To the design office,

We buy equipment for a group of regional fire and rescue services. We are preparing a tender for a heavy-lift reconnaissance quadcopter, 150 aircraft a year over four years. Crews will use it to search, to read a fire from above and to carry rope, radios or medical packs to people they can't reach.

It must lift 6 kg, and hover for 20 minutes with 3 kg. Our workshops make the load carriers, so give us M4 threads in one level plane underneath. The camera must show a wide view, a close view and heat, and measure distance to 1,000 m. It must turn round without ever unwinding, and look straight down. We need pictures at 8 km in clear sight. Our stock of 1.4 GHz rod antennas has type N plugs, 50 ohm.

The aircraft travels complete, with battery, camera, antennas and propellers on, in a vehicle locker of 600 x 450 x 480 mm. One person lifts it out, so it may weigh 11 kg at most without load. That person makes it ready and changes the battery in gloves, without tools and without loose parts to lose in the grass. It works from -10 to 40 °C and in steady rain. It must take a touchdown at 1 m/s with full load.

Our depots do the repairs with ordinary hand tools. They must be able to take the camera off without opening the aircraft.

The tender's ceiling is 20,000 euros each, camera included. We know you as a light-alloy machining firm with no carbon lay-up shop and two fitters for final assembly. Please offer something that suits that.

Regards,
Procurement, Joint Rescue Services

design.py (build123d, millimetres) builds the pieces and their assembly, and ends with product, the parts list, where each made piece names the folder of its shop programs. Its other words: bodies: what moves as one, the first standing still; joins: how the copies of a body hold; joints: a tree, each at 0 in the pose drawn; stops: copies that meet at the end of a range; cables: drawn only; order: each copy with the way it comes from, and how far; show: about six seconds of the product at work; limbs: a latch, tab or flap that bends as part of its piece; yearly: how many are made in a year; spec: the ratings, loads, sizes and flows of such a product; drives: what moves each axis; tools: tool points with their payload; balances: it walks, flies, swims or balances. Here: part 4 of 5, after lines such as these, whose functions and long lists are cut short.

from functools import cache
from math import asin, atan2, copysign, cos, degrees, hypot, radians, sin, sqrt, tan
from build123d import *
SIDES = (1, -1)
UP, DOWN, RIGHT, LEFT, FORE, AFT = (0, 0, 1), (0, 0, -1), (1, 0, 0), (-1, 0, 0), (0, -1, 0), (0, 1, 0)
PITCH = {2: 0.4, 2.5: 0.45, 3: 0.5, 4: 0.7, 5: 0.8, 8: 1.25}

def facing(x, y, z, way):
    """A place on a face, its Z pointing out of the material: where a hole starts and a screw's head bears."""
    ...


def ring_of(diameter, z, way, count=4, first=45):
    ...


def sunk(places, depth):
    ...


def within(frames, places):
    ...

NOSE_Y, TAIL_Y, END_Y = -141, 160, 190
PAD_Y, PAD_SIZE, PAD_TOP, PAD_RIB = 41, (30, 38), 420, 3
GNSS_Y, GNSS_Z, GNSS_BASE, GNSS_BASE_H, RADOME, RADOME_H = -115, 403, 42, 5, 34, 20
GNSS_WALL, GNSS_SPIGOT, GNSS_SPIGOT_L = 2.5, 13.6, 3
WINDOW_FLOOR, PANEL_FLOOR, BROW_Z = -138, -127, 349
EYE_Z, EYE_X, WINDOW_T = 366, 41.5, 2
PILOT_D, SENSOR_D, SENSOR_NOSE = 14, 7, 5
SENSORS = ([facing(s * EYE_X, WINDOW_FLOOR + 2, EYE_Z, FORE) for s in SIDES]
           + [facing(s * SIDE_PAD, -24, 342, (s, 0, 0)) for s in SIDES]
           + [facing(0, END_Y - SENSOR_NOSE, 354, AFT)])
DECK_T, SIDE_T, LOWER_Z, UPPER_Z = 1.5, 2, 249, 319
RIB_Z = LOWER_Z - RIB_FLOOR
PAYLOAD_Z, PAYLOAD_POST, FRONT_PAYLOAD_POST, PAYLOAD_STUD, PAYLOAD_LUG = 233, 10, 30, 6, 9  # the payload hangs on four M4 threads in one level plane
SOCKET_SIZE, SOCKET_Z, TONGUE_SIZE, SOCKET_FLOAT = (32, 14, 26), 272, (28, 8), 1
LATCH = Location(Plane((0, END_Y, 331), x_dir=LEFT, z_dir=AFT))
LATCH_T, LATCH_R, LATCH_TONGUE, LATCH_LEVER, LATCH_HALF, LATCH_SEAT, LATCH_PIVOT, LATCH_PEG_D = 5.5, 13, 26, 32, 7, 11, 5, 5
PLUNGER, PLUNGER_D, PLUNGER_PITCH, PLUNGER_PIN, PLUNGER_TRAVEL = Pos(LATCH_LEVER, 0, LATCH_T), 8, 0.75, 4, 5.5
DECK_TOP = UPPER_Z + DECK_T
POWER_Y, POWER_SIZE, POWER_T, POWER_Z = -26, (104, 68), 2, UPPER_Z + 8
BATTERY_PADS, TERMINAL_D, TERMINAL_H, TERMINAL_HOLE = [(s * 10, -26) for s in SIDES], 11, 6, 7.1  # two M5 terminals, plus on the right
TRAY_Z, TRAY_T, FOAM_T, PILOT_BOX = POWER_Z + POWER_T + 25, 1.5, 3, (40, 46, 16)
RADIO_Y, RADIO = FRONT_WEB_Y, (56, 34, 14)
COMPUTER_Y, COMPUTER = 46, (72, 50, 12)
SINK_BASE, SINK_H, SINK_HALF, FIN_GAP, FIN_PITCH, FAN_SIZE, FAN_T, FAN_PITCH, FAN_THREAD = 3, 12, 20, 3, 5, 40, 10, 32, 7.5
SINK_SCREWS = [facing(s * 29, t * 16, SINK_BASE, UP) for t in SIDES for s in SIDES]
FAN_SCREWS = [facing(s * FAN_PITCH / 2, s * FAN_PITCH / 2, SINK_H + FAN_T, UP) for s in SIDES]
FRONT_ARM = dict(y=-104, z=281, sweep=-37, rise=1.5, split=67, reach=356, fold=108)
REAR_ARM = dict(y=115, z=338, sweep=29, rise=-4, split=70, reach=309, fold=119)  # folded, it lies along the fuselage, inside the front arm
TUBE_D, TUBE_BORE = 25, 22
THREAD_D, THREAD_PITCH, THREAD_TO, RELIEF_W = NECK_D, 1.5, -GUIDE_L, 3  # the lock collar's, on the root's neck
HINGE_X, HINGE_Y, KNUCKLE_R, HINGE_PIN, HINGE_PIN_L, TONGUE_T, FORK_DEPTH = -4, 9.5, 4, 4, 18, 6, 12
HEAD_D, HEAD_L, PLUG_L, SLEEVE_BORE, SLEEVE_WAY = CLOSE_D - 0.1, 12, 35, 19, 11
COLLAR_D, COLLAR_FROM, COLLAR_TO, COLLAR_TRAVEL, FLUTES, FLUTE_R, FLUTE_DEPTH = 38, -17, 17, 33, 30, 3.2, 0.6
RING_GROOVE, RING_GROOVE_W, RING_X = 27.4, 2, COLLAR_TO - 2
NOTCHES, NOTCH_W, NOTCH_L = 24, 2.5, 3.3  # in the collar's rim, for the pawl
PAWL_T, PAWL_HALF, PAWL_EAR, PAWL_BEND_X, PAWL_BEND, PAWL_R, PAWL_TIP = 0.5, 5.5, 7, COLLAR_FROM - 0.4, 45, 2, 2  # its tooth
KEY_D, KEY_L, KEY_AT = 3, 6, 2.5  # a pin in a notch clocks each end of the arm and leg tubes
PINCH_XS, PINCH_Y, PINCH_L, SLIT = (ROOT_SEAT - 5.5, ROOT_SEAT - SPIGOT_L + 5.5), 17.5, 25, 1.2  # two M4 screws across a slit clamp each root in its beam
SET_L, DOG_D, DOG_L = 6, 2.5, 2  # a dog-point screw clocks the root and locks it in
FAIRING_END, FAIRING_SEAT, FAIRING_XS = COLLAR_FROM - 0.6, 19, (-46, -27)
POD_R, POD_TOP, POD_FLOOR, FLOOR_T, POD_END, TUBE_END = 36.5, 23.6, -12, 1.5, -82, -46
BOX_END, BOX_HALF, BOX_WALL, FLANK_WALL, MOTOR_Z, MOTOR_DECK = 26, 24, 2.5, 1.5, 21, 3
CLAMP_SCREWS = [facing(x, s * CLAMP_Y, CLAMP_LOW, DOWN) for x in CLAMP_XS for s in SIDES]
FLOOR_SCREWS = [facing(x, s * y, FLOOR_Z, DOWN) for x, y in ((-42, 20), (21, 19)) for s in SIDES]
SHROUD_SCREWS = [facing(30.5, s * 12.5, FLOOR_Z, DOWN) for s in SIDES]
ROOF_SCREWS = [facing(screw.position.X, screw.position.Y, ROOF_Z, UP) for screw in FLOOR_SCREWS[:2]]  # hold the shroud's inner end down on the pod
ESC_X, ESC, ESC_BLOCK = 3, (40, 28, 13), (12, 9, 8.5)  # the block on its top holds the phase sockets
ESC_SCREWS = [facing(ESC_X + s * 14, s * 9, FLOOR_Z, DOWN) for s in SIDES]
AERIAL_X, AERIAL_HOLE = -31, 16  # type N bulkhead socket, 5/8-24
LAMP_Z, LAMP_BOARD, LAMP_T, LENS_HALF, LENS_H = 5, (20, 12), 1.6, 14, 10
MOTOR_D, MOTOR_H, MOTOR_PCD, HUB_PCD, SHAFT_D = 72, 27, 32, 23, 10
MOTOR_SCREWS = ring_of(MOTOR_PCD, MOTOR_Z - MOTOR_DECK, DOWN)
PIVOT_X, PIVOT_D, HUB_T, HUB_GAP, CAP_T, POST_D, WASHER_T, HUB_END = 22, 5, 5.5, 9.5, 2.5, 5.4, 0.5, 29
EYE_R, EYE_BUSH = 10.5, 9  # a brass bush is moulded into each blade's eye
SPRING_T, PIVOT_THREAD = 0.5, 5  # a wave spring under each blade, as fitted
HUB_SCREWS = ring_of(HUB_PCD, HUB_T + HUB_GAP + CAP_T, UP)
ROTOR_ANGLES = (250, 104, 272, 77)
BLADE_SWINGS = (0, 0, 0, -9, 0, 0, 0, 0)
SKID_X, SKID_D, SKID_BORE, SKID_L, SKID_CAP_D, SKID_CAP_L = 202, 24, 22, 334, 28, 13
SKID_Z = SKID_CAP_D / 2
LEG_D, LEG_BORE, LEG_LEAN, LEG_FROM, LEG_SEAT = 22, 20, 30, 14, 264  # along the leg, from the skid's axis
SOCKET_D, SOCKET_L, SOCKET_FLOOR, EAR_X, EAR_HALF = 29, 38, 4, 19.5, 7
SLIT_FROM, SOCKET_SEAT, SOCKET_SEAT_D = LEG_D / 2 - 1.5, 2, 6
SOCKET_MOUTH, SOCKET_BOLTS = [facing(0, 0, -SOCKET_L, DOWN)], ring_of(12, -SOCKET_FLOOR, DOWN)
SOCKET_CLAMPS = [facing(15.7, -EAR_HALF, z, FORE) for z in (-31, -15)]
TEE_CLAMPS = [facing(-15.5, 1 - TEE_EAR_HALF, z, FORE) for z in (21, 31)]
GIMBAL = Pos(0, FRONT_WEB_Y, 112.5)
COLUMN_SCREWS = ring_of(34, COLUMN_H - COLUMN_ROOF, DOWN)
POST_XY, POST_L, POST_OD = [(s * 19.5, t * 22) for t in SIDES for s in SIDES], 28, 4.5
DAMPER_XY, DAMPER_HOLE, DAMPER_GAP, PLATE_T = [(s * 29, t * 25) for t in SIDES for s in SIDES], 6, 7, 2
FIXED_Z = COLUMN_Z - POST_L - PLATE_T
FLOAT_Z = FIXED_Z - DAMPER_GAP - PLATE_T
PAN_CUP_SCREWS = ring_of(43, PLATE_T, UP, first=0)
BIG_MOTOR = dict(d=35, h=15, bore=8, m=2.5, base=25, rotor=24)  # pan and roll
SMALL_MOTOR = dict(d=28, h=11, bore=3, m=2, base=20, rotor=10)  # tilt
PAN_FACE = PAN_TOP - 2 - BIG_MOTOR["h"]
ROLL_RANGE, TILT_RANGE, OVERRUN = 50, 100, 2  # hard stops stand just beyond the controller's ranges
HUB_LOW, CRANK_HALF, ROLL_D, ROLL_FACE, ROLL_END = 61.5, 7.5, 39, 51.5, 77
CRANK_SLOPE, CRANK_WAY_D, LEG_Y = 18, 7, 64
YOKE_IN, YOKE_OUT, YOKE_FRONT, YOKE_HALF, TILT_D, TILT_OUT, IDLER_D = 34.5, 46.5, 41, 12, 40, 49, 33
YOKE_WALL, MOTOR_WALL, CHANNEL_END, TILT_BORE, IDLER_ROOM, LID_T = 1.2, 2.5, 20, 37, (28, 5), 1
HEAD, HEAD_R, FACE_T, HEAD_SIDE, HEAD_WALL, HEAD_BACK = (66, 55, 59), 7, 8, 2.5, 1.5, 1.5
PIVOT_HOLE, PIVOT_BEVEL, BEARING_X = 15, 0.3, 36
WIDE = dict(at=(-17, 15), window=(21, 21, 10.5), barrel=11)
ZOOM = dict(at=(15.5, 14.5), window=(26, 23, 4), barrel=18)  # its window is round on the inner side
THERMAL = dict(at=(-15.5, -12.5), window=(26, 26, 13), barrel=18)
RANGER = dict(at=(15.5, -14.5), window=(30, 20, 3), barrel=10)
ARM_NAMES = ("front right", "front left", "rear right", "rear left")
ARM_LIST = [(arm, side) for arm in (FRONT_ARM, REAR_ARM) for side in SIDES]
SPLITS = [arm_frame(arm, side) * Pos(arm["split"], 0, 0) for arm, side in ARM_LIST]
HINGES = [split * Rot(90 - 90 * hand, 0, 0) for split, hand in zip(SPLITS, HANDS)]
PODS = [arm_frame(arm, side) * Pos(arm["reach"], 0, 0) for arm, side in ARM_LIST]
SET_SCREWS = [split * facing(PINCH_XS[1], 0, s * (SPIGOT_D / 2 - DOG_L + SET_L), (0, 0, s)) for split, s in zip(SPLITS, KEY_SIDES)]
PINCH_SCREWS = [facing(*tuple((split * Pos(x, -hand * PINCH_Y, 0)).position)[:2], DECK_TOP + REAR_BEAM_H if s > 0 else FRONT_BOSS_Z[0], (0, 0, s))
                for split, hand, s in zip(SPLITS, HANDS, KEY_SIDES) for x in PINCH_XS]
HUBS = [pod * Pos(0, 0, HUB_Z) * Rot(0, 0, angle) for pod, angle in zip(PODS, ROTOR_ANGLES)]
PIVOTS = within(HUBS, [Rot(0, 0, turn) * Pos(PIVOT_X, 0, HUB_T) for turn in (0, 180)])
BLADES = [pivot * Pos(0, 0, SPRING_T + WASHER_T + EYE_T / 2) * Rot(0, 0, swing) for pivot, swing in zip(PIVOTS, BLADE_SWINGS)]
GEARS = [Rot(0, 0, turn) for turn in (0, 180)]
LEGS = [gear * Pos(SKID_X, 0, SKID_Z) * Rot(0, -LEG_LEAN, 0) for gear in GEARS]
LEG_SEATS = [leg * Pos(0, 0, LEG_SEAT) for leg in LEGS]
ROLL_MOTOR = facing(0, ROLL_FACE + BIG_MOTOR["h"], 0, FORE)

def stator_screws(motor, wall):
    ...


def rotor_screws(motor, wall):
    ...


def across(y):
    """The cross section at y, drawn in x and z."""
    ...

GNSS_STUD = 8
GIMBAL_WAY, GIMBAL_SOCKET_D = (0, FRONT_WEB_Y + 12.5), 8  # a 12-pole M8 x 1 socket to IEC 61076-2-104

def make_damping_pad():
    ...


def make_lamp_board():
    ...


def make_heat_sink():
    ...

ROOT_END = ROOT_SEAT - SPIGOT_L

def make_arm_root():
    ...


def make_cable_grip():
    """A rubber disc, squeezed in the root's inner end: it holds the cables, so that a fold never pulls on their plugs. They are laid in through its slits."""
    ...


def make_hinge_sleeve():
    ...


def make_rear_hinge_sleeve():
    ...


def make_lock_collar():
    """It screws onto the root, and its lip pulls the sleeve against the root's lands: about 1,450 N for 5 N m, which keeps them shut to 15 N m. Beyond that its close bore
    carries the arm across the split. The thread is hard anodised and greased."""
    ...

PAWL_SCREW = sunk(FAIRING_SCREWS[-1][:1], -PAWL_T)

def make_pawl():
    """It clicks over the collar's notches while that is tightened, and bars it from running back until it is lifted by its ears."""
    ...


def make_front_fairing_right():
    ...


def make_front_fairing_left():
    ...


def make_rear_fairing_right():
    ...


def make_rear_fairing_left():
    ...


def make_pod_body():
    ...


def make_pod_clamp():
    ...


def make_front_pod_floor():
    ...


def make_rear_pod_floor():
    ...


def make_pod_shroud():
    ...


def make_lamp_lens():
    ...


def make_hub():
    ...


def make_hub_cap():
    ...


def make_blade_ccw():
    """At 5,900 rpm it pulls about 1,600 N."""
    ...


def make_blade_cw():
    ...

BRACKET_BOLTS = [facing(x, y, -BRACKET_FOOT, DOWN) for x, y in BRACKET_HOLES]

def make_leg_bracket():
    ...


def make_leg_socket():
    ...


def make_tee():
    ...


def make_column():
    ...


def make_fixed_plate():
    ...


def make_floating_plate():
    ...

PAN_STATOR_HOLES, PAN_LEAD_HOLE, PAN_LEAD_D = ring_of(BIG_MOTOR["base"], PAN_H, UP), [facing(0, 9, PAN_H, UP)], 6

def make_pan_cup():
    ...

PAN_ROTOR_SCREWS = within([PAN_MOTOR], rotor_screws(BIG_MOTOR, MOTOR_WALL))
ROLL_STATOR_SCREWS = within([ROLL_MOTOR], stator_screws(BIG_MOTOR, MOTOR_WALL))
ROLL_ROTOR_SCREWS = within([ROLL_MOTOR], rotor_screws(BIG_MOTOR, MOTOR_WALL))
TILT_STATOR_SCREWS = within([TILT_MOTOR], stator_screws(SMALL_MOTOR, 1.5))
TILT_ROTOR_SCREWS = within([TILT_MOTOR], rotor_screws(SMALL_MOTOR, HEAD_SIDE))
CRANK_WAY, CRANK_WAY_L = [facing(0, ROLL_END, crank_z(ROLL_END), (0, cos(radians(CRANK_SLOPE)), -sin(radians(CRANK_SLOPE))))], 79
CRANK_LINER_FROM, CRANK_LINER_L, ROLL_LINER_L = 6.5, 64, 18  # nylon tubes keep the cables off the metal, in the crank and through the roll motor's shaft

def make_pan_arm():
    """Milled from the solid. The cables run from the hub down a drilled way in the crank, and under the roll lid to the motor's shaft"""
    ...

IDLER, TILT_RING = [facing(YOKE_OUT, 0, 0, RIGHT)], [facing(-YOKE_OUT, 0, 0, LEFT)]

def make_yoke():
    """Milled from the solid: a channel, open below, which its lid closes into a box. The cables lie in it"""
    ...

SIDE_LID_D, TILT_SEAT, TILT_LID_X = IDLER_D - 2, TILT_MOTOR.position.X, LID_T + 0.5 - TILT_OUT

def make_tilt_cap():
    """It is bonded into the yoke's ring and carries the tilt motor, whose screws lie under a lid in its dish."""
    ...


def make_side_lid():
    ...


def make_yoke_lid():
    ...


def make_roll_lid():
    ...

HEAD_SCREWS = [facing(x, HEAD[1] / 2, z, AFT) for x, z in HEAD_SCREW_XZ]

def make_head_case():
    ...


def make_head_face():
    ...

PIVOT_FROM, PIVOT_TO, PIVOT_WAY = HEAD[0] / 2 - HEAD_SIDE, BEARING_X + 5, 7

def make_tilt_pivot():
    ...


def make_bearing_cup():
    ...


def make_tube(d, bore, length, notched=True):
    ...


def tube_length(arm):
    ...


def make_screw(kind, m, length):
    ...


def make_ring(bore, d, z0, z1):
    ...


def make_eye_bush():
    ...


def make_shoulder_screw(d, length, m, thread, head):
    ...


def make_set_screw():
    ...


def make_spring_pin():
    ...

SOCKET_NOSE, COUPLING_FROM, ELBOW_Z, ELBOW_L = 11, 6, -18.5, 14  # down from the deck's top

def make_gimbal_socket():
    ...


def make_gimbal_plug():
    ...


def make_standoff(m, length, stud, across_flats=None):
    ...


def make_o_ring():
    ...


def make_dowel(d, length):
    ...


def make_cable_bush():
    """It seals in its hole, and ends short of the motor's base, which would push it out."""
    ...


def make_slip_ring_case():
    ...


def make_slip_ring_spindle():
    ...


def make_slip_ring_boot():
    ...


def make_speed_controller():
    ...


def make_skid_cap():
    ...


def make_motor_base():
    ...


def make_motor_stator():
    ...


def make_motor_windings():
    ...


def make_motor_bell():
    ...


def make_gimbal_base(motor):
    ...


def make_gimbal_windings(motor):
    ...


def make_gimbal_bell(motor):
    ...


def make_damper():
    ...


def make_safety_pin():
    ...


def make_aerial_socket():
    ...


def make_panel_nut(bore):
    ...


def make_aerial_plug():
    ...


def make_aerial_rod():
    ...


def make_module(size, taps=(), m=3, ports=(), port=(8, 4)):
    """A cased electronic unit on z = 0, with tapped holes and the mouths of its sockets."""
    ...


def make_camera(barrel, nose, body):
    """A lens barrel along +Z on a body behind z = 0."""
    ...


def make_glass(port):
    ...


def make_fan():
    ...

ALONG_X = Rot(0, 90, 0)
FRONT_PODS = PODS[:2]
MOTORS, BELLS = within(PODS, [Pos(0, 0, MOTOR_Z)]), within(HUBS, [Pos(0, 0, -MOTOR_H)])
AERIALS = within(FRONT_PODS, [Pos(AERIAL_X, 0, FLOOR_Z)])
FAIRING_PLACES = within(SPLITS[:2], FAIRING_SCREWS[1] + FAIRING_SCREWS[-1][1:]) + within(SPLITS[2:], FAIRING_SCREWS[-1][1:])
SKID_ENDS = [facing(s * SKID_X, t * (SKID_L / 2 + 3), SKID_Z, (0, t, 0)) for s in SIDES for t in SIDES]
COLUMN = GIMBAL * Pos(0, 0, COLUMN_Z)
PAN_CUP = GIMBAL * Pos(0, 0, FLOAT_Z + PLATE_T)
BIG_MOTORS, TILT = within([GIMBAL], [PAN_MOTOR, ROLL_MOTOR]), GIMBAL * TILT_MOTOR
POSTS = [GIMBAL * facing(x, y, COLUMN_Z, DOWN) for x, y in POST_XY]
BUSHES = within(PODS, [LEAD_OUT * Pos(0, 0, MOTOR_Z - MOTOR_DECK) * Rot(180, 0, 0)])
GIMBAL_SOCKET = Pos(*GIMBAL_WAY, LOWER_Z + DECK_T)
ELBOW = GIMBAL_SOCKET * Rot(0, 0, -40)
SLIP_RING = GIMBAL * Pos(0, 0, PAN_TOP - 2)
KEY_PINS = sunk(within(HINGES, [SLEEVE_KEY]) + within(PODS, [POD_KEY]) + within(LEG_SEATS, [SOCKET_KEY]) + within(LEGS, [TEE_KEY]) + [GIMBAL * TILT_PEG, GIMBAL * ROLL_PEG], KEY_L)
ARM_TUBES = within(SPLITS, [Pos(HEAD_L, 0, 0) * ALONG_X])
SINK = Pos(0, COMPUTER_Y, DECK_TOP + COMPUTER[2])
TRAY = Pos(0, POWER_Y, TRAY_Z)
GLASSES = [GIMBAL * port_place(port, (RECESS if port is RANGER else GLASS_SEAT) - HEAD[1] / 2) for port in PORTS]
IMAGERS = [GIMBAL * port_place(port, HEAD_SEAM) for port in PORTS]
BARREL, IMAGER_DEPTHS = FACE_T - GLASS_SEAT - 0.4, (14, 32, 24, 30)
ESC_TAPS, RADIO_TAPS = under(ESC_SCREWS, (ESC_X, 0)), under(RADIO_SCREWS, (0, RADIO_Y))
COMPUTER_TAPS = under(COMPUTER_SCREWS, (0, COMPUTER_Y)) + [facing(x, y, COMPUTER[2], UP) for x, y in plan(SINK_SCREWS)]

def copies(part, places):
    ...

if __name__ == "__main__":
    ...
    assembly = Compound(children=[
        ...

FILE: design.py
        TRAY * Pos(0, 0, TRAY_T) * make_damping_pad(),  # Damping pad-1
        TRAY * Pos(0, 0, TRAY_T + FOAM_T) * make_module(PILOT_BOX, ports=[(x, y) for x in (-12, 0, 12) for y in (-18, -6, 6, 18)]),  # Flight controller-1
        Pos(0, RADIO_Y, DECK_TOP) * make_module(RADIO, RADIO_TAPS, ports=[(x, 12) for x in (-20, 0, 20)]),  # Radio-1
        Pos(0, COMPUTER_Y, DECK_TOP) * make_module(COMPUTER, COMPUTER_TAPS, ports=[(x, -22.5) for x in range(-25, 26, 10)]),  # Image computer-1
        SINK * make_heat_sink(),  # Heat sink-1
        *copies(make_screw("button", 3, 6), within([SINK], SINK_SCREWS)),  # Sink screw
        SINK * Pos(0, 0, SINK_H) * make_fan(),  # Fan-1
        *copies(make_screw("button", 3, 16), within([SINK], FAN_SCREWS)),  # Fan screw
        facing(0, PAD_Y, PAD_TOP - 2, DOWN) * make_module((22, 22, 7), ports=[(0, 6)]),  # Compass-1
        facing(0, WINDOW_FLOOR + 2, EYE_Z, FORE) * make_camera(PILOT_D, 6, (21, 21, 14)),  # Pilot camera-1
        *copies(make_camera(SENSOR_D, SENSOR_NOSE - 1, (16, 16, 8)), SENSORS),  # Obstacle sensor
        # arms
        *copies(make_arm_root(), HINGES),  # Arm root
        *copies(make_set_screw(), SET_SCREWS),  # Root screw
        *copies(make_screw("cap", 4, PINCH_L), PINCH_SCREWS),  # Pinch screw
        *copies(make_cable_grip(), within(SPLITS, [Location(Plane.YZ.offset(ROOT_END))])),  # Cable grip
        SPLITS[0] * make_front_fairing_right(),  # Front right fairing-1
        SPLITS[1] * make_front_fairing_left(),  # Front left fairing-1
        SPLITS[2] * make_rear_fairing_right(),  # Rear right fairing-1
        SPLITS[3] * make_rear_fairing_left(),  # Rear left fairing-1
        *copies(make_screw("button", 3, 8), FAIRING_PLACES),  # Fairing screw
        *copies(make_hinge_sleeve(), HINGES[:2]),  # Hinge sleeve
        *copies(make_rear_hinge_sleeve(), HINGES[2:]),  # Rear hinge sleeve
        *copies(make_ring(SLEEVE_WAY - 1, SLEEVE_WAY - 0.05, 0, 12), within(SPLITS, [ALONG_X])),  # Sleeve liner
        *copies(make_dowel(KEY_D, KEY_L), KEY_PINS),  # Key pin
        *copies(make_spring_pin(), within(HINGES, [Pos(HINGE_X, HINGE_Y, -HINGE_PIN_L / 2)])),  # Hinge pin
        *copies(make_lock_collar(), SPLITS),  # Lock collar
        *copies(make_o_ring(), within(SPLITS, [Pos(RING_X, 0, 0) * ALONG_X])),  # Collar ring
        *copies(make_pawl(), SPLITS),  # Pawl
        *copies(make_screw("button", 3, 8), within(SPLITS, PAWL_SCREW)),  # Pawl screw
        *copies(make_tube(TUBE_D, TUBE_BORE, tube_length(FRONT_ARM)), ARM_TUBES[:2]),  # Front arm tube
        *copies(make_tube(TUBE_D, TUBE_BORE, tube_length(REAR_ARM)), ARM_TUBES[2:]),  # Rear arm tube
        # pods
        *copies(make_pod_body(), PODS),  # Pod body
        *copies(make_pod_clamp(), PODS),  # Pod clamp
        *copies(make_screw("button", 3, 25), within(PODS, CLAMP_SCREWS)),  # Clamp screw
        *copies(make_front_pod_floor(), FRONT_PODS),  # Front pod floor
        *copies(make_rear_pod_floor(), PODS[2:]),  # Rear pod floor
        *copies(make_screw("button", 2.5, 8), within(PODS, FLOOR_SCREWS)),  # Floor screw
        *copies(make_pod_shroud(), PODS),  # Pod shroud
        *copies(make_screw("pan", 2.2, 6.5), within(PODS, SHROUD_SCREWS)),  # Shroud screw
        *copies(make_screw("button", 2.5, 6), within(PODS, ROOF_SCREWS)),  # Roof screw
        *copies(make_lamp_lens(), PODS),  # Lamp lens
        *copies(make_lamp_board(), within(PODS, [Location(Plane((BOX_END, 0, LAMP_Z), x_dir=AFT, z_dir=RIGHT))])),  # Lamp board
        *copies(make_speed_controller(), within(PODS, [Pos(ESC_X, 0, POD_FLOOR)])),  # Speed controller
        *copies(make_screw("button", 2.5, 6), within(PODS, ESC_SCREWS)),  # Controller screw
        *copies(make_aerial_socket(), AERIALS),  # Antenna socket
        *copies(make_panel_nut(AERIAL_HOLE), within(AERIALS, [Pos(0, 0, FLOOR_T)])),  # Antenna nut
        *copies(make_aerial_plug(), AERIALS),  # Antenna plug
        *copies(make_aerial_rod(), AERIALS),  # Antenna rod
        *copies(make_motor_base(), MOTORS),  # Motor base
        *copies(make_motor_stator(), MOTORS),  # Motor stator
        *copies(make_motor_windings(), MOTORS),  # Motor windings
        *copies(make_ring(SHAFT_D, 19, 0, 5), within(MOTORS, [Pos(0, 0, 1), Pos(0, 0, 14)])),  # Motor bearing
        *copies(make_motor_bell(), BELLS),  # Motor bell
        *copies(make_screw("button", 4, 8), within(PODS, MOTOR_SCREWS)),  # Motor screw
        *copies(make_cable_bush(), BUSHES),  # Cable bush
        # propellers
        *copies(make_hub(), HUBS),  # Hub
        *copies(make_hub_cap(), within(HUBS, [Pos(0, 0, HUB_T + HUB_GAP)])),  # Hub cap
        *copies(make_screw("button", 3, 22), within(HUBS, HUB_SCREWS)),  # Hub screw
        *copies(make_shoulder_screw(PIVOT_D, HUB_GAP + CAP_T, 4, PIVOT_THREAD, 8.5), PIVOTS),  # Pivot screw
        *copies(make_ring(5.3, 10, 0, SPRING_T), PIVOTS),  # Blade wave washer
        *copies(make_ring(5.3, 10, 0, WASHER_T), within(PIVOTS, [Pos(0, 0, SPRING_T), Pos(0, 0, HUB_GAP - WASHER_T)])),  # Blade washer
        *copies(make_blade_ccw(), BLADES[:2] + BLADES[6:]),  # Anticlockwise blade
        *copies(make_blade_cw(), BLADES[2:6]),  # Clockwise blade
        *copies(make_eye_bush(), BLADES),  # Blade bush
        # landing gear
        *copies(make_leg_bracket(), within(GEARS, [Pos(0, 0, RIB_Z)])),  # Leg bracket
        *copies(make_screw("cap", 5, 22), within(within(GEARS, [Pos(0, 0, RIB_Z)]), BRACKET_BOLTS)),  # Bracket screw
        *copies(make_leg_socket(), LEG_SEATS),  # Leg socket
        *copies(make_screw("button", 4, 10), within(LEG_SEATS, SOCKET_BOLTS)),  # Socket screw
        *copies(make_screw("cap", 3, 12), within(LEG_SEATS, sunk(SOCKET_CLAMPS, SOCKET_SEAT))),  # Leg screw
        *copies(make_tube(LEG_D, LEG_BORE, LEG_SEAT - SOCKET_FLOOR - LEG_FROM), within(LEGS, [Pos(0, 0, LEG_FROM)])),  # Leg tube
        *copies(make_tee(), LEGS),  # Tee
        *copies(make_screw("cap", 3, 12), within(LEGS, TEE_CLAMPS)),  # Tee screw
        *copies(make_tube(SKID_D, SKID_BORE, SKID_L, notched=False), [facing(s * SKID_X, -SKID_L / 2, SKID_Z, AFT) for s in SIDES]),  # Skid tube
        *copies(make_skid_cap(), SKID_ENDS),  # Skid cap
        # gimbal
        COLUMN * make_column(),  # Column-1
        *copies(make_screw("button", 3, 6), within([COLUMN], COLUMN_SCREWS)),  # Column screw
        GIMBAL_SOCKET * make_gimbal_socket(),  # Gimbal socket-1
        GIMBAL_SOCKET * Pos(0, 0, -DECK_T - 3) * make_panel_nut(GIMBAL_SOCKET_D),  # Socket nut-1
        ELBOW * make_gimbal_plug(),  # Gimbal plug-1
        *copies(make_standoff(2.5, POST_L, 3), POSTS),  # Gimbal post
        GIMBAL * Pos(0, 0, FIXED_Z) * make_fixed_plate(),  # Fixed plate-1
        *copies(make_screw("button", 2.5, 6), sunk(POSTS, -POST_L - PLATE_T)),  # Post screw
        *copies(make_damper(), [GIMBAL * Pos(x, y, FLOAT_Z) for x, y in DAMPER_XY]),  # Damper
        *copies(make_safety_pin(), [GIMBAL * Pos(x, y, FIXED_Z + PLATE_T + 1.2) for x, y in DAMPER_XY]),  # Safety pin
        *copies(make_ring(2.55, 7.5, -4, -3.2), [GIMBAL * Pos(x, y, FLOAT_Z) for x, y in DAMPER_XY]),  # Pin clip
        GIMBAL * Pos(0, 0, FLOAT_Z) * make_floating_plate(),  # Floating plate-1
        PAN_CUP * make_pan_cup(),  # Pan cup-1
        *copies(make_screw("cap", 2, 4), within([PAN_CUP], PAN_CUP_SCREWS)),  # Cup screw
        *copies(make_gimbal_base(BIG_MOTOR), BIG_MOTORS),  # Gimbal motor base
        *copies(make_gimbal_windings(BIG_MOTOR), BIG_MOTORS),  # Gimbal motor windings
        *copies(make_ring(15, 21, 2.6, 3.6), BIG_MOTORS),  # Gimbal motor encoder
        *copies(make_ring(10, 13, 0, 2.5), within(BIG_MOTORS, [Pos(0, 0, 0.3), Pos(0, 0, 9.5)])),  # Gimbal motor bearing
        *copies(make_gimbal_bell(BIG_MOTOR), BIG_MOTORS),  # Gimbal motor bell
        *copies(make_screw("button", 2.5, 5), within([PAN_CUP], PAN_STATOR_HOLES)),  # Pan stator screw
        *copies(make_screw("cap", 2.5, 5), within([GIMBAL], PAN_ROTOR_SCREWS + ROLL_STATOR_SCREWS + ROLL_ROTOR_SCREWS)),  # Gimbal screw
        SLIP_RING * make_slip_ring_case(),  # Slip ring case-1
        SLIP_RING * make_slip_ring_spindle(),  # Slip ring spindle-1
        SLIP_RING * Pos(0, 0, 2) * make_slip_ring_boot(),  # Slip ring boot-1
        GIMBAL * make_pan_arm(),  # Pan arm-1
        GIMBAL * sunk(CRANK_WAY, CRANK_LINER_FROM)[0] * make_ring(CRANK_WAY_D - 1, CRANK_WAY_D - 0.05, -CRANK_LINER_L, 0),  # Crank liner-1
        GIMBAL * ROLL_MOTOR * Pos(0, 0, 0.5) * make_ring(BIG_MOTOR["bore"] - 1, BIG_MOTOR["bore"] - 0.05, 0, ROLL_LINER_L),  # Roll liner-1
        GIMBAL * Location(across(ROLL_END + LID_T)) * make_roll_lid(),  # Roll lid-1
        GIMBAL * make_yoke(),  # Yoke-1
        GIMBAL * Pos(0, 0, -YOKE_HALF - LID_T) * make_yoke_lid(),  # Yoke lid-1
        GIMBAL * make_tilt_cap(),  # Tilt cap-1
        *copies(make_side_lid(), within([GIMBAL], [*IDLER, facing(TILT_LID_X, 0, 0, LEFT)])),  # Side lid
        TILT * make_gimbal_base(SMALL_MOTOR),  # Tilt motor base-1
        TILT * make_gimbal_windings(SMALL_MOTOR),  # Tilt motor windings-1
        TILT * make_ring(10, 17, 2.6, 3.6),  # Tilt motor encoder-1
        *copies(make_ring(5, 8, 0, 2), within([TILT], [Pos(0, 0, 0.3), Pos(0, 0, 6)])),  # Tilt motor bearing
        TILT * make_gimbal_bell(SMALL_MOTOR),  # Tilt motor bell-1
        *copies(make_screw("cap", 2, 4), within([GIMBAL], TILT_STATOR_SCREWS)),  # Tilt stator screw
        *copies(make_screw("cap", 2, 5), within([GIMBAL], TILT_ROTOR_SCREWS)),  # Tilt rotor screw
        GIMBAL * make_tilt_pivot(),  # Tilt pivot-1
        GIMBAL * ALONG_X * make_ring(6, PIVOT_WAY - 0.05, PIVOT_FROM, PIVOT_TO),  # Pivot liner-1
        GIMBAL * Pos(BEARING_X, 0, 0) * make_bearing_cup(),  # Bearing cup-1
        GIMBAL * Pos(BEARING_X, 0, 0) * ALONG_X * make_ring(10, 12.9, 0, 5),  # Idler inner ring-1
        GIMBAL * Pos(BEARING_X, 0, 0) * ALONG_X * make_ring(12.96, 19, 0, 5),  # Idler outer ring-1
        GIMBAL * make_head_case(),  # Head case-1
        GIMBAL * make_head_face(),  # Head face-1
        *copies(make_screw("cap", 2.5, 50), within([GIMBAL], HEAD_SCREWS)),  # Head screw
        GIMBAL * Location(Plane((0, HEAD[1] / 2 - HEAD_BACK, 0), x_dir=RIGHT, z_dir=FORE)) * make_module((44, 42, 5), ports=[(x, 15) for x in (-14, 0, 14)], port=(5, 3)),  # Gimbal controller-1
        IMAGERS[0] * make_camera(WIDE["barrel"], BARREL, (15, 15, IMAGER_DEPTHS[0])),  # Wide camera-1
        IMAGERS[1] * make_camera(ZOOM["barrel"], BARREL, (20, 20, IMAGER_DEPTHS[1])),  # Zoom camera-1
        IMAGERS[2] * make_camera(THERMAL["barrel"], BARREL, (20.5, 20.5, IMAGER_DEPTHS[2])),  # Thermal imager-1
        IMAGERS[3] * make_camera(RANGER["barrel"], BARREL, (20, 15, IMAGER_DEPTHS[3])),  # Rangefinder-1
        GLASSES[0] * make_glass(WIDE),  # Wide window-1
        GLASSES[1] * make_glass(ZOOM),  # Zoom window-1
        GLASSES[2] * make_glass(THERMAL),  # Thermal window-1
        GLASSES[3] * make_glass(RANGER),  # Rangefinder window-1
    ])


# ---------------------------------------------------------------- the product
def named(name, first=1, last=None):
    return [f"{name}-{k}" for k in range(first, (last or first) + 1)]


def share(name, k, each=1):
    """The copies of a piece that belong to the k-th arm, leg or blade."""
    return named(name, k * each + 1, (k + 1) * each)


def point(place, x=0, y=0, z=0):
    return [round(v, 3) for v in (place * Pos(x, y, z)).position]


def way(place, x=0, y=0, z=1):
    return [round(v, 6) + 0.0 for v in (place * Pos(x, y, z)).position - place.position]


def made(name, material, finish, **more):
    return {name: {"folder": name.lower().replace(" ", "_"), "material": material, "finish": finish, **more}}


def bought(name, what, finish="blackened steel", material=None, grams=None, threads=None):
    more = {"material": material, "grams": grams, "threads": threads}
    return {name: {"bought": what, "finish": finish, **{key: value for key, value in more.items() if value}}}


def threads(places, d, depth, male=False, pitch=None):
    return [{"male": male, "d": d, "pitch": pitch or PITCH[d], "from": point(place), "to": point(place, z=-depth)} for place in places]


def put(names, source=UP, travel=60):
    return {"put": [names] if isinstance(names, str) else names, "from": list(source), "travel": travel}


def drive_in(names, places):
    """A step for each direction from which these screws come."""
    steps = {}
    for name, place in zip(names, places):
        steps.setdefault(tuple(way(place)), []).append(name)
    return [put(group, source) for source, group in steps.items()]


def group(name, steps):
    return {"group": name, "steps": steps}


ALU, HARD_ALU, NYLON = "aluminium 6061-T6", "aluminium 7075-T6", "PA12"
GREY, BLACK, DULL, CARBON = "#4b4c55 paint", "#17171b paint", "#222227 plastic", "#26262a plastic"
ANODISED = "black anodised"
MOTOR = "brushless outrunner motor 6215, 170 KV, 24 slots, 28 magnets, 50 V 45 A"
GIMBAL_MOTOR = "hollow-shaft brushless gimbal motor 35 x 15 with magnetic encoder and CAN driver, 12 V 0.8 A"
TILT_UNIT = "hollow-shaft brushless gimbal motor 28 x 11 with magnetic encoder and CAN driver, 12 V 0.6 A"
PACK = "lithium battery pack 12S 44.4 V 15 Ah 666 Wh, 150 A, with protection board, thermistor and electronic main switch"
ROD_ANTENNA = "rod antenna 1.4 GHz 5 dBi with type N plug"
SLIP_UNIT = "capsule slip ring dia. 7.9 x 16, 12 circuits of 1.5 A, for 100 Mbit Ethernet, with leads"
PLUNGER_UNIT = "mini index plunger M8 x 0.75, pin 4, knob 21, spring 4.5 to 12 N"
NOTCHED = f"notched {KEY_D} wide across both ends"
ORIGIN = [Location()]

PIECES = {
    **made("Right shell", "PC-ABS", GREY), **made("Left shell", "PC-ABS", GREY),
    **made("Top cover", NYLON, GREY), **made("Tail cap", NYLON, GREY), **made("Hatch", NYLON, GREY),
    **made("Nose bezel", NYLON, "#2b2c33 paint"), **made("Nose panel", NYLON, CARBON), **made("Nose window", "acrylic", "#0c0c14 plastic"),
    **made("Belly plate", ALU, "grey anodised"), **made("Latch", HARD_ALU, ANODISED), **made("Antenna base", ALU, ANODISED),
    **made("Lower deck", ALU, ANODISED), **made("Upper deck", ALU, ANODISED),
    **made("Front beam", ALU, ANODISED), **made("Rear beam", ALU, ANODISED), **made("Side plate", ALU, ANODISED), **made("Rail", "acetal (POM)", "white plastic"),
    **made("Rib", HARD_ALU, ANODISED), **made("Rear rib", HARD_ALU, ANODISED), **made("Battery stop", HARD_ALU, ANODISED),
    **made("Power board", "FR4", "green"), **made("Lamp board", "FR4", "white"), **made("Tray", ALU, ANODISED), **made("Damping pad", "foam", "grey foam"),
    **made("Heat sink", ALU, ANODISED),
    **made("Arm root", ALU, ANODISED, threads=threads([facing(THREAD_TO, 0, 0, RIGHT)], THREAD_D, THREAD_TO - FAIRING_END, True, THREAD_PITCH)),
    **made("Hinge sleeve", HARD_ALU, ANODISED), **made("Rear hinge sleeve", HARD_ALU, ANODISED), **made("Cable grip", "rubber EPDM", "black rubber"),
    **made("Lock collar", ALU, ANODISED, threads=threads([facing(COLLAR_FROM, 0, 0, LEFT)], THREAD_D, THREAD_TO - COLLAR_FROM, False, THREAD_PITCH)),
    **made("Pawl", "stainless spring steel 301", "blackened steel", flexible=True),
    **made("Front right fairing", NYLON, BLACK), **made("Front left fairing", NYLON, BLACK), **made("Rear right fairing", NYLON, BLACK), **made("Rear left fairing", NYLON, BLACK),
    **made("Pod body", ALU, ANODISED), **made("Pod clamp", ALU, ANODISED), **made("Front pod floor", ALU, ANODISED), **made("Rear pod floor", ALU, ANODISED),
    **made("Pod shroud", NYLON, "#26272d paint"), **made("Lamp lens", "resin", "#dcdce0 plastic"),
    **made("Hub", HARD_ALU, ANODISED), **made("Hub cap", HARD_ALU, ANODISED),
    **made("Anticlockwise blade", "PA6-GF30", DULL), **made("Clockwise blade", "PA6-GF30", DULL),
    **made("Leg bracket", HARD_ALU, ANODISED), **made("Leg socket", ALU, ANODISED), **made("Tee", ALU, ANODISED),
    **made("Column", ALU, ANODISED), **made("Fixed plate", ALU, ANODISED), **made("Floating plate", ALU, ANODISED), **made("Pan cup", ALU, ANODISED),
    **made("Pan arm", ALU, ANODISED), **made("Yoke", ALU, ANODISED), **made("Tilt cap", ALU, ANODISED),
    **made("Roll lid", ALU, ANODISED), **made("Side lid", ALU, ANODISED), **made("Yoke lid", ALU, ANODISED),
    **made("Tilt pivot", ALU, "aluminium"), **made("Bearing cup", ALU, "aluminium"), **made("Head case", ALU, ANODISED), **made("Head face", ALU, ANODISED),

    **bought("Front arm tube", f"carbon fibre tube 25 x 22, cut to {tube_length(FRONT_ARM)} and {NOTCHED}", CARBON, "carbon fibre and epoxy", 38.4),
    **bought("Rear arm tube", f"carbon fibre tube 25 x 22, cut to {tube_length(REAR_ARM)} and {NOTCHED}", CARBON, "carbon fibre and epoxy", 30.4),
    **bought("Leg tube", f"carbon fibre tube 22 x 20, cut to {LEG_SEAT - SOCKET_FLOOR - LEG_FROM} and {NOTCHED}", CARBON, "carbon fibre and epoxy", 25),
    **bought("Skid tube", f"carbon fibre tube 24 x 22, cut to {SKID_L}", CARBON, "carbon fibre and epoxy", 37),
    **bought("Skid cap", "rubber end cap over tube dia. 24", "black rubber", "rubber", 3.4),
    **bought("Motor base", MOTOR, ANODISED, "aluminium 7075", 30, threads(ring_of(MOTOR_PCD, 0, DOWN), 4, 5.5)),
    **bought("Motor stator", MOTOR, "dark grey steel", "silicon steel", 95), **bought("Motor windings", MOTOR, "copper", "copper", 65),
    **bought("Motor bearing", MOTOR, "steel", "bearing steel", 5),
    **bought("Motor bell", MOTOR, ANODISED, "aluminium, steel and magnets", 110, threads(ring_of(HUB_PCD, MOTOR_H, UP), 3, 7)),
    **bought("Speed controller", "potted brushless speed controller 12S 50 V 60 A with bullet sockets, CAN and 12 V lamp output", "#30343c paint", "aluminium and FR4", 42, threads(ESC_TAPS, 2.5, 5)),
    **bought("Antenna socket", "type N bulkhead socket 50 ohm, 5/8-24", "nickel", "brass", 26,
             threads([facing(0, 0, 7, UP), facing(0, 0, -16, DOWN)], AERIAL_HOLE, 7, True, 1.058)),
    **bought("Antenna nut", "panel nut 5/8-24 for type N socket", "nickel", "brass", 2.5, threads([facing(0, 0, 3, UP)], AERIAL_HOLE, 3, False, 1.058)),
    **bought("Antenna plug", ROD_ANTENNA, "nickel", "brass", 36, threads([facing(0, 0, -6.5, UP)], AERIAL_HOLE, 9.5, False, 1.058)),
    **bought("Antenna rod", ROD_ANTENNA, "#141416 plastic", "TPE over a brass radiator", 24),
    **bought("Satellite antenna", "helical GNSS antenna with receiver, 5 V 0.2 A, M8 stud", "#2b2c33 plastic", "ASA", 22, threads(ORIGIN, GNSS_STUD, GNSS_BASE_H + GNSS_SPIGOT_L, True)),
    **bought("Battery case", PACK, DULL, "PC-ABS", 230), **bought("Battery cells", PACK, "silver", "lithium pouch cells", 2940),
    **bought("Battery protection", PACK, "green plastic", "FR4", 80),
    **bought("Battery socket", "floating anti-spark blade battery connector 60 V 150 A with data pins", "#d8a018 plastic", "PA6-GF30 and copper", 38),
    **bought("Buffer", "tapered stick-on bumper dia. 10 x 5, 70 Shore A", "black rubber", "polyurethane rubber", 0.33),
    **bought("Socket grommet", "rubber mounting grommet dia. 9 x 4.5, groove 6 x 1.5, bore 4", "black rubber", "rubber", 0.23),
    **bought("Float screw", "low-head shoulder screw 4 x 4, M3, 12.9", material="alloy steel 12.9", grams=1.2, threads=threads(ORIGIN, 3, 3.5, True)),
    **bought("Plunger body", PLUNGER_UNIT, "zinc steel", "zinc steel", 4, threads(ORIGIN, PLUNGER_D, LATCH_T - 0.5, True, PLUNGER_PITCH)),
    **bought("Plunger pin", PLUNGER_UNIT, "black plastic", "steel pin with a PA6 knob", 6),
    **bought("Cover seal", "self-adhesive EPDM foam tape 4 x 1.5, cut to 570", "black foam", "foam", 0.5),
    **bought("Payload post", "male-female hexagon standoff M4 x 10 + 6, 7 across flats, steel", material="steel", grams=3.2,
             threads=threads(ORIGIN, 4, PAYLOAD_STUD, True) + threads([Pos(0, 0, PAYLOAD_POST)], 4, 7)),
    **bought("Front payload post", "male-female hexagon standoff M4 x 30 + 6, 7 across flats, aluminium", ANODISED, "aluminium", 3.4,
             threads(ORIGIN, 4, PAYLOAD_STUD, True) + threads([Pos(0, 0, FRONT_PAYLOAD_POST)], 4, 7)),
    **bought("Edge trim", "rubber U edge trim for 1.5 sheet, 3 x 3.1, cut to 234", "black rubber", "rubber EPDM", 1.8),
    **bought("Battery terminal", "solder-in board terminal bush M5, dia. 11 x 6, 150 A", "tin", "brass", 4.1, threads([Pos(0, 0, TERMINAL_H)], 5, TERMINAL_H + POWER_T)),
    **bought("Cable lug", "90 degree crimp lug 16 mm2 for M5, on two 10 AWG leads, with heat-shrink sleeve", "tin", "copper", 7),
    **bought("Contact washer", "conical spring washer DIN 6796 M5, 5.3 x 11 x 1.2", "zinc steel", "spring steel", 0.7),  # drawn flat, as tightened
    **bought("Gimbal socket", "M8 panel socket, 12 poles of 1.5 A, IP67, with leads", "nickel", "brass and PA6", 4.5, threads(ORIGIN, GIMBAL_SOCKET_D, SOCKET_NOSE, True, 1)),
    **bought("Socket nut", "panel nut M8 x 1", "nickel", "brass", 1.4, threads([facing(0, 0, 3, UP)], GIMBAL_SOCKET_D, 3, False, 1)),
    **bought("Gimbal plug", "M8 elbow plug with coupling nut, 12 poles of 1.5 A, IP67", "black plastic", "TPU and brass", 6,
             threads([facing(0, 0, -COUPLING_FROM, UP)], GIMBAL_SOCKET_D, SOCKET_NOSE - COUPLING_FROM, False, 1)),
    **bought("Blade bush", "knurled brass bush for moulding in, 5.05 x 9 x 8", "brass", "brass", 2.9),
    **bought("Flight controller", "flight controller module with two inertial units and barometers, 5 V 0.8 A", "#d86a1c paint", "aluminium and FR4", 40),
    **bought("Radio", "video and data radio module 1.4 GHz, 10 km, 18 to 60 V 7 W", "aluminium", "aluminium and FR4", 46, threads(RADIO_TAPS, 3, 5)),
    **bought("Image computer", "image computer module 6 TOPS, 18 to 60 V 12 W, with 12 V and 5 V outputs", "#2f4a78 paint", "aluminium and FR4", 68, threads(COMPUTER_TAPS, 3, 5)),
    **bought("Fan", "axial fan 40 x 40 x 10, 12 V 1 W, 11 m3/h", "black plastic", "PBT", 17),
    **bought("Compass", "compass module 5 V", "#2f4a78 plastic", "FR4", 5),
    **bought("Pilot camera", "pilot camera module 1080p, 5 V 0.3 A", "#101014 plastic", "aluminium and glass", 12),
    **bought("Obstacle sensor", "time-of-flight range sensor module 20 m, CAN, 5 V 0.1 A", "#101014 plastic", "PC and FR4", 4),
    **bought("Gimbal motor base", GIMBAL_MOTOR, ANODISED, "aluminium", 8, threads(stator_screws(BIG_MOTOR, 0), 2.5, 2.6)),
    **bought("Gimbal motor windings", GIMBAL_MOTOR, "copper", "copper on silicon steel", 20), **bought("Gimbal motor encoder", GIMBAL_MOTOR, "green plastic", "FR4", 1),
    **bought("Gimbal motor bearing", GIMBAL_MOTOR, "steel", "bearing steel", 0.7),
    **bought("Gimbal motor bell", GIMBAL_MOTOR, ANODISED, "aluminium, steel and magnets", 19, threads(rotor_screws(BIG_MOTOR, 0), 2.5, 2.7)),
    **bought("Tilt motor base", TILT_UNIT, ANODISED, "aluminium", 5, threads(stator_screws(SMALL_MOTOR, 0), 2, 2.6)),
    **bought("Tilt motor windings", TILT_UNIT, "copper", "copper on silicon steel", 8), **bought("Tilt motor encoder", TILT_UNIT, "green plastic", "FR4", 1),
    **bought("Tilt motor bearing", TILT_UNIT, "steel", "bearing steel", 0.4),
    **bought("Tilt motor bell", TILT_UNIT, ANODISED, "aluminium, steel and magnets", 10, threads(rotor_screws(SMALL_MOTOR, 0), 2, 2.7)),
    **bought("Damper", "gimbal damper ball for 6 mm holes, 40 Shore A", "black rubber", "silicone", 0.6),
    **bought("Safety pin", "anti-drop pin for gimbal damper, 2.6 x 24", "black plastic", "PA6", 0.2),
    **bought("Pin clip", "push-on retaining washer for pin 2.6, dia. 7.5", material="spring steel", grams=0.1),
    **bought("Pivot liner", "nylon tube 7 x 6, cut to 10.5", "black plastic", "PA6", 0.1),
    **bought("Crank liner", f"nylon tube 7 x 6, cut to {CRANK_LINER_L}", "black plastic", "PA6", 0.7),
    **bought("Roll liner", f"nylon tube 8 x 7, cut to {ROLL_LINER_L}", "black plastic", "PA6", 0.2),
    **bought("Sleeve liner", "nylon tube 11 x 10, cut to 12", "black plastic", "PA6", 0.2),
    **bought("Slip ring case", SLIP_UNIT, "steel", "stainless steel", 2.5), **bought("Slip ring spindle", SLIP_UNIT, "black plastic", "epoxy and gold rings", 1),
    **bought("Slip ring boot", "rubber cable boot for an 8 mm hole, bore 4.3", "black rubber", "rubber", 0.3),
    **bought("Slide strip", "self-adhesive bevelled nylon wear strip 9 x 2.4, cut to 90", "white plastic", "PA6", 1.6),
    **bought("Gimbal controller", "gimbal controller and video module with inertial unit, 12 V 0.5 A", "green plastic", "FR4", 18),
    **bought("Wide camera", "wide camera module 48 MP, 5 V", "#101014 plastic", "aluminium and glass", 10),
    **bought("Zoom camera", "zoom camera module 48 MP, 5 V", "#101014 plastic", "aluminium and glass", 42),
    **bought("Thermal imager", "thermal imager core 640 x 512, 5 V", "#101014 plastic", "aluminium and germanium", 28),
    **bought("Rangefinder", "laser rangefinder module 5 to 1200 m, 5 V", "#101014 plastic", "aluminium and glass", 18),
    **bought("Wide window", "coated glass window dia. 13.8 x 1", "#20202c clear", "glass", 0.4), **bought("Zoom window", "coated glass window dia. 20.8 x 1", "#20202c clear", "glass", 0.8),
    **bought("Thermal window", "germanium window dia. 20.8 x 1", "#3a3a48 paint", "germanium", 1.8),
    **bought("Rangefinder window", "infrared filter glass 29.8 x 19.8 x 1", "#3f4436 paint", "glass", 1.5),
    **bought("Idler inner ring", "BEARING 6800", "steel"), **bought("Idler outer ring", "BEARING 6800", "steel"),
    **bought("Insert", "INSERT M3x4", "brass"), **bought("Clinch nut", "CLINCH M3", "zinc steel"), **bought("Board standoff", "STANDOFF M3x8", "zinc steel"),
    **bought("Tray standoff", "hexagon standoff M3 x 25, male-female, aluminium", "aluminium", "aluminium", 1.7, threads(ORIGIN, 3, 6, True) + threads([Pos(0, 0, 25)], 3, 7)),
    **bought("Gimbal post", "round standoff M2.5 x 28, male-female, dia. 4.5", ANODISED, "aluminium", 1.2, threads(ORIGIN, 2.5, 3, True) + threads([Pos(0, 0, POST_L)], 2.5, 7)),
    **bought("Hinge pin", f"coiled spring pin ISO 8750 {HINGE_PIN} x {HINGE_PIN_L}", "stainless steel", "stainless spring steel", 1.2),
    **bought("Collar ring", "ORING 25x1.5", "black rubber"),
    **bought("Key pin", f"ISO2338 {KEY_D}x{KEY_L}", "stainless steel"),
    **bought("Root screw", "dog-point set screw ISO 4028 M4 x 6", material="alloy steel 45H", grams=0.4, threads=threads(ORIGIN, 4, SET_L - DOG_L, True)),
    **bought("Cable bush", "rubber sealing bush for a 10 mm hole, three leads of 3.4", "black rubber", "rubber", 0.3),
    **bought("Latch nut", "ISO10511 M4"), **bought("Latch washer", "ISO7089 M4"),
    **bought("Blade washer", "ptfe washer M5, 5.3 x 10 x 0.5", "#303034 plastic", "PTFE", 0.06),
    **bought("Blade wave washer", "wave spring washer 5.3 x 10 x 0.2, free height 1.1, 70 N a mm", "blackened steel", "stainless spring steel", 0.09),  # drawn flat
    **bought("Latch screw", "low-head shoulder screw 5 x 16, M4, 12.9", material="alloy steel 12.9", grams=4.2, threads=threads(ORIGIN, 4, 8, True)),
    **bought("Pivot screw", "low-head shoulder screw 5 x 12, M4, 12.9", material="alloy steel 12.9", grams=3.2, threads=threads(ORIGIN, 4, PIVOT_THREAD, True)),
}
for screw_name, screw_size in {
        "Hatch": "ISO7380 M3x6", "Belly": "ISO7380 M3x6", "Base": "ISO7380 M3x6", "Flank": "ISO7380 M3x12", "Cover": "ISO7380 M3x16",
        "Tail": "ISO7380 M3x10", "Side": "ISO7380 M3x8", "Flange": "ISO7380 M4x8", "Bezel": "ISO4762 M3x12",
        "Frame": "ISO7380 M3x8", "Rail": "ISO10642 M3x12", "Module": "ISO7380 M3x6", "Sink": "ISO7380 M3x6", "Fan": "ISO7380 M3x16", "Fairing": "ISO7380 M3x8",
        "Clamp": "ISO7380 M3x25", "Floor": "ISO7380 M2.5x8", "Shroud": "TAPPING 2.2x6.5", "Controller": "ISO7380 M2.5x6", "Motor": "ISO7380 M4x8",
        "Hub": "ISO7380 M3x22", "Bracket": "ISO4762 M5x22", "Socket": "ISO7380 M4x10", "Leg": "ISO4762 M3x12", "Tee": "ISO4762 M3x12", "Column": "ISO7380 M3x6",
        "Post": "ISO7380 M2.5x6", "Cup": "ISO4762 M2x4", "Pan stator": "ISO7380 M2.5x5", "Gimbal": "ISO4762 M2.5x5", "Tilt stator": "ISO4762 M2x4",
        "Tilt rotor": "ISO4762 M2x5", "Head": "ISO4762 M2.5x50", "Pinch": f"ISO4762 M4x{PINCH_L}", "Pawl": "ISO7380 M3x8", "Roof": "ISO7380 M2.5x6", "Terminal": "ISO7380 M5x8"}.items():
    PIECES |= bought(f"{screw_name} screw", screw_size)

ARMS = range(4)
TUBES = named("Front arm tube", 1, 2) + named("Rear arm tube", 1, 2)
SLEEVES = named("Hinge sleeve", 1, 2) + named("Rear hinge sleeve", 1, 2)
FLOORS = named("Front pod floor", 1, 2) + named("Rear pod floor", 1, 2)
FAIRINGS = [f"{name.capitalize()} fairing-1" for name in ARM_NAMES]
BLADE_NAMES = named("Anticlockwise blade", 1, 2) + named("Clockwise blade", 1, 4) + named("Anticlockwise blade", 3, 4)
IMAGER_NAMES = ["Wide camera-1", "Zoom camera-1", "Thermal imager-1", "Rangefinder-1"]
GLASS_NAMES = ["Wide window-1", "Zoom window-1", "Thermal window-1", "Rangefinder window-1"]
BATTERY_NAMES = ["Battery case-1", "Battery cells-1", "Battery protection-1"]
TILT_STATOR = ["Tilt motor base-1", "Tilt motor windings-1", "Tilt motor encoder-1", *named("Tilt motor bearing", 1, 2)]


def of(k, **pieces):
    return [copy for name, each in pieces.items() for copy in share(name.replace("_", " "), k, each)]


def stator(k):
    return of(k, Motor_base=1, Motor_stator=1, Motor_windings=1, Motor_bearing=2)


def gimbal_stator(k):
    return of(k, Gimbal_motor_base=1, Gimbal_motor_windings=1, Gimbal_motor_encoder=1, Gimbal_motor_bearing=2)


BODIES = {
    "fuselage": ["Lower deck-1"], "battery": BATTERY_NAMES, "latch": ["Latch-1", "Plunger body-1"], "latch pin": ["Plunger pin-1"],
    "pan arm": ["Gimbal motor bell-1", "Slip ring case-1", "Pan arm-1", "Crank liner-1", "Roll lid-1", *gimbal_stator(1), *named("Gimbal screw", 1, 8)],
    "yoke": ["Gimbal motor bell-2", "Roll liner-1", "Yoke-1", "Yoke lid-1", "Tilt cap-1", *named("Side lid", 1, 2), "Key pin-14", "Bearing cup-1", "Idler outer ring-1", *TILT_STATOR,
             *named("Gimbal screw", 9, 12), *named("Tilt stator screw", 1, 4)],
    "head": ["Tilt motor bell-1", "Head case-1", "Head face-1", "Key pin-13", "Tilt pivot-1", "Pivot liner-1", "Idler inner ring-1", "Gimbal controller-1", *IMAGER_NAMES, *GLASS_NAMES,
             *named("Tilt rotor screw", 1, 4), *named("Head screw", 1, 4)],
}
# Every screw in metal goes in with medium thread locker, which no join names
JOINS = [
    ["Left shell-1", "Right shell-1", "glue"], ["Cover seal-1", "Right shell-1", "glue"], ["Cover seal-1", "Left shell-1", "glue"],
    # the inserts are knurled and set hot, and the nuts and standoffs clinch into the decks
    *[[f"Insert-{k}", host, "press"] for k, host in enumerate(["Left shell-1"] + 2 * ["Right shell-1"] + 2 * ["Left shell-1"] + 2 * ["Top cover-1"] + 4 * ["Tail cap-1"] + 2 * ["Nose bezel-1"], 1)],
    *[[nut, "Lower deck-1", "press"] for nut in named("Clinch nut", 1, 4)], *[[post, "Upper deck-1", "press"] for post in named("Board standoff", 1, 4)],
    *[[part, "Nose bezel-1", "glue"] for part in ("Nose panel-1", "Nose window-1", "Pilot camera-1", *named("Obstacle sensor", 1, 2))],
    ["Obstacle sensor-3", "Right shell-1", "glue"], ["Obstacle sensor-4", "Left shell-1", "glue"], ["Obstacle sensor-5", "Tail cap-1", "glue"], ["Compass-1", "Top cover-1", "glue"],
    ["Damping pad-1", "Tray-1", "glue"], ["Flight controller-1", "Damping pad-1", "glue"],
    *[[damper, plate, "snap"] for damper in named("Damper", 1, 4) for plate in ("Fixed plate-1", "Floating plate-1")],
    *[[f"Safety pin-{k}", f"Damper-{k}", "press"] for k in range(1, 5)], *[[f"Pin clip-{k}", f"Safety pin-{k}", "press"] for k in range(1, 5)],
    ["Roll lid-1", "Pan arm-1", "glue"], ["Side lid-1", "Yoke-1", "glue"], ["Side lid-2", "Tilt cap-1", "glue"], ["Yoke lid-1", "Yoke-1", "glue"],  # on adhesive film, which peels for service
    ["Tilt cap-1", "Yoke-1", "glue"], ["Edge trim-1", "Upper deck-1", "glue"], *[[terminal, "Power board-1", "solder"] for terminal in named("Battery terminal", 1, 2)],
    ["Bearing cup-1", "Yoke-1", "glue"], ["Idler outer ring-1", "Bearing cup-1", "press"], ["Pivot liner-1", "Tilt pivot-1", "glue"],
    ["Crank liner-1", "Pan arm-1", "glue"], ["Roll liner-1", "Gimbal motor bell-2", "glue"],
    ["Tilt pivot-1", "Head case-1", "glue"], ["Idler inner ring-1", "Tilt pivot-1", "glue"], ["Gimbal controller-1", "Head case-1", "glue"],
    *[[part, "Head face-1", "glue"] for part in IMAGER_NAMES + GLASS_NAMES],
    ["Slip ring case-1", "Gimbal motor bell-1", "glue"], ["Slip ring boot-1", "Pan cup-1", "press"], ["Slip ring spindle-1", "Slip ring boot-1", "press"],
    *[[f"Leg tube-{k}", f"{clamp}-{k}", "clamp"] for k in (1, 2) for clamp in ("Leg socket", "Tee")], *[[f"Skid tube-{k}", f"Tee-{k}", "glue"] for k in (1, 2)],
    *[[f"Key pin-{k}", host, "press"] for k, host in enumerate(SLEEVES + named("Pod body", 1, 4) + named("Leg socket", 1, 2) + named("Tee", 1, 2) + ["Head case-1", "Yoke-1"], 1)],
    *[[buffer, "Battery stop-1", "glue"] for buffer in named("Buffer", 1, 2)], *[[grommet, "Battery socket-1", "snap"] for grommet in named("Socket grommet", 1, 4)],
    *[[f"Antenna rod-{k}", f"Antenna plug-{k}", "press"] for k in (1, 2)],  # one bought antenna with a stiff knuckle
    *[[part, "Battery case-1", "glue"] for part in BATTERY_NAMES[1:]],  # one bought pack
    *[[strip, "Upper deck-1", "glue"] for strip in named("Slide strip", 1, 2)],
    *[[f"Cable bush-{k}", f"Pod body-{k}", "press"] for k in range(1, 5)],
    *[[cap, f"Skid tube-{k + 1}", "press"] for k in (0, 1) for cap in share("Skid cap", k, 2)],
]
CENTRE = point(GIMBAL)
JOINTS = [
    {"name": "pan", "type": "hinge", "on": "fuselage", "moves": "pan arm", "at": point(GIMBAL, z=PAN_FACE), "axis": UP},
    {"name": "roll", "type": "hinge", "on": "pan arm", "moves": "yoke", "at": point(GIMBAL, y=ROLL_FACE), "axis": AFT, "range": [-ROLL_RANGE, ROLL_RANGE]},
    {"name": "tilt", "type": "hinge", "on": "yoke", "moves": "head", "at": CENTRE, "axis": RIGHT, "range": [-TILT_RANGE, TILT_RANGE]},
    {"name": "latch", "type": "hinge", "on": "fuselage", "moves": "latch", "at": point(LATCH), "axis": AFT, "range": [0, 90], "after": {"latch pin": PLUNGER_TRAVEL},
     "holds_by": ["Plunger pin-1", "Tail cap-1"]},
    {"name": "latch pin", "type": "slide", "on": "latch", "moves": "latch pin", "at": point(LATCH * PLUNGER), "axis": AFT, "range": [0, PLUNGER_TRAVEL]},
    {"name": "battery", "type": "slide", "on": "fuselage", "moves": "battery", "at": [0, END_Y, SOCKET_Z], "axis": AFT, "range": [0, 250], "comes_out": True,
     "after": {"latch pin": PLUNGER_TRAVEL, "latch": 90}},
]
STOPS = [{"joint": "latch", "at": angle, "between": ["Latch-1", "Tail cap-1"]} for angle in (0, 90)] + [{"joint": "battery", "at": 0, "between": ["Battery case-1", "Buffer-1"]}]
DRIVES = [
    {"joint": "pan", "by": ["Gimbal motor base-1", "Gimbal motor bell-1"], "rated": 0.06, "peak": 0.1, "speed": 180},
    {"joint": "roll", "by": ["Gimbal motor base-2", "Gimbal motor bell-2"], "rated": 0.06, "peak": 0.1, "speed": 180},
    {"joint": "tilt", "by": ["Tilt motor base-1", "Tilt motor bell-1"], "rated": 0.03, "peak": 0.05, "speed": 180},
]
# a blade folds until its shank meets a post of the hub
POST_AT = (HUB_PCD / 2 * sqrt(0.5) - PIVOT_X, HUB_PCD / 2 * sqrt(0.5))
BLADE_FOLD = round(degrees(atan2(POST_AT[1], POST_AT[0]) - asin((EYE_R + POST_D / 2) / hypot(*POST_AT))), 1)
UNLOCKED = COLLAR_TRAVEL / THREAD_PITCH * 360  # a collar leaves its thread within 17 mm and is slid the rest of the way
PAWL_ROOT, PAWL_LIFT = FAIRING_XS[0] + 3, 4  # a pawl bends from the edge of its screw's head
LIMBS = [{"name": f"{name} pawl", "of": f"Pawl-{k + 1}", "box": [[PAWL_ROOT, -PAWL_EAR - 1, -FAIRING_SEAT - 1], [COLLAR_FROM + NOTCH_L, PAWL_EAR + 1, -THREAD_D / 2]],
          "at": point(SPLITS[k], PAWL_ROOT, 0, -FAIRING_SEAT), "axis": way(SPLITS[k], 0, 1, 0), "range": [0, PAWL_LIFT]} for k, name in enumerate(ARM_NAMES)]


def stowed(k):
    """Before an arm folds, its pawl is lifted and its collar run off, and its blades are turned to where they will point straight ahead in front, and along the arm behind.
    The rear arms fold first."""
    (arm, side), name = ARM_LIST[k], ARM_NAMES[k]
    hub = 90 + side * (90 - arm["sweep"] - arm["fold"]) if k < 2 else 90
    first = {**stowed(k + 2), f"{ARM_NAMES[k + 2]} fold": REAR_ARM["fold"]} if k < 2 else {}
    return {**first, f"{name} pawl": PAWL_LIFT, f"{name} collar": UNLOCKED, f"{name} rotor": (hub - ROTOR_ANGLES[k]) % 360,
            f"{name} blade 1": 90 - BLADE_SWINGS[2 * k], f"{name} blade 2": -90 - BLADE_SWINGS[2 * k + 1]}


for k, name in enumerate(ARM_NAMES):
    n, arm, collar, rotor, fold = k + 1, f"{name} arm", f"{name} collar", f"{name} rotor", ARM_LIST[k][0]["fold"]
    BODIES[arm] = [TUBES[k], SLEEVES[k], FLOORS[k], f"Key pin-{n}", f"Key pin-{n + 4}", *stator(k),
                   *of(k, Sleeve_liner=1, Pod_body=1, Pod_clamp=1, Clamp_screw=4, Floor_screw=4, Pod_shroud=1, Shroud_screw=2, Roof_screw=2, Lamp_lens=1, Lamp_board=1,
                       Speed_controller=1, Controller_screw=2, Motor_screw=4, Cable_bush=1)]
    if k < 2:
        BODIES[arm] += of(k, Antenna_socket=1, Antenna_nut=1, Antenna_plug=1, Antenna_rod=1)
    BODIES[collar] = of(k, Lock_collar=1, Collar_ring=1)
    BODIES[rotor] = of(k, Motor_bell=1, Hub=1, Hub_cap=1, Hub_screw=4, Pivot_screw=2, Blade_wave_washer=2, Blade_washer=4)
    JOINS += [[f"Hinge pin-{n}", f"Arm root-{n}", "press"], [TUBES[k], SLEEVES[k], "glue"], [TUBES[k], f"Pod body-{n}", "clamp"], [TUBES[k], f"Pod clamp-{n}", "clamp"],
              [f"Lamp board-{n}", f"Pod body-{n}", "glue"], [f"Lamp lens-{n}", f"Pod shroud-{n}", "glue"], [f"Sleeve liner-{n}", SLEEVES[k], "glue"],
              [f"Cable grip-{n}", f"Arm root-{n}", "press"], [f"Arm root-{n}", "Front beam-1" if k < 2 else "Rear beam-1", "clamp"]]
    JOINTS += [
        {"name": f"{name} fold", "type": "hinge", "on": "fuselage", "moves": arm, "at": point(HINGES[k], HINGE_X, HINGE_Y), "axis": way(HINGES[k]), "range": [0, fold],
         "after": stowed(k), "holds_by": [f"Hinge pin-{n}", SLEEVES[k]]},
        {"name": collar, "type": "screw", "on": arm, "moves": collar, "at": point(SPLITS[k]), "axis": way(SPLITS[k], 1, 0, 0), "pitch": THREAD_PITCH, "range": [0, UNLOCKED],
         "comes_out": True, "after": {f"{name} pawl": PAWL_LIFT}, "holds_by": [f"Pawl-{n}", f"Lock collar-{n}"]},
        {"name": rotor, "type": "hinge", "on": arm, "moves": rotor, "at": point(MOTORS[k], z=10), "axis": way(MOTORS[k])}]
    STOPS += [{"joint": f"{name} fold", "at": angle, "between": [SLEEVES[k], f"Arm root-{n}"]} for angle in (0, fold)]
    DRIVES.append({"joint": rotor, "by": [f"Motor base-{n}", f"Motor bell-{n}"], "rated": 1.2, "peak": 2.2, "speed": 5900 * 6})
    for j in (2 * k, 2 * k + 1):
        blade, ends = f"{name} blade {j % 2 + 1}", [-BLADE_FOLD - BLADE_SWINGS[j], BLADE_FOLD - BLADE_SWINGS[j]]
        BODIES[blade] = [BLADE_NAMES[j], f"Blade bush-{j + 1}"]
        JOINS.append([*BODIES[blade], "overmould"])
        JOINTS.append({"name": blade, "type": "hinge", "on": rotor, "moves": blade, "at": point(BLADES[j]), "axis": way(BLADES[j]), "range": ends,
                       "holds_by": [f"Blade washer-{2 * j + 1}", BLADE_NAMES[j]]})
        STOPS += [{"joint": blade, "at": angle, "between": [BLADE_NAMES[j], f"Hub-{n}"]} for angle in ends]
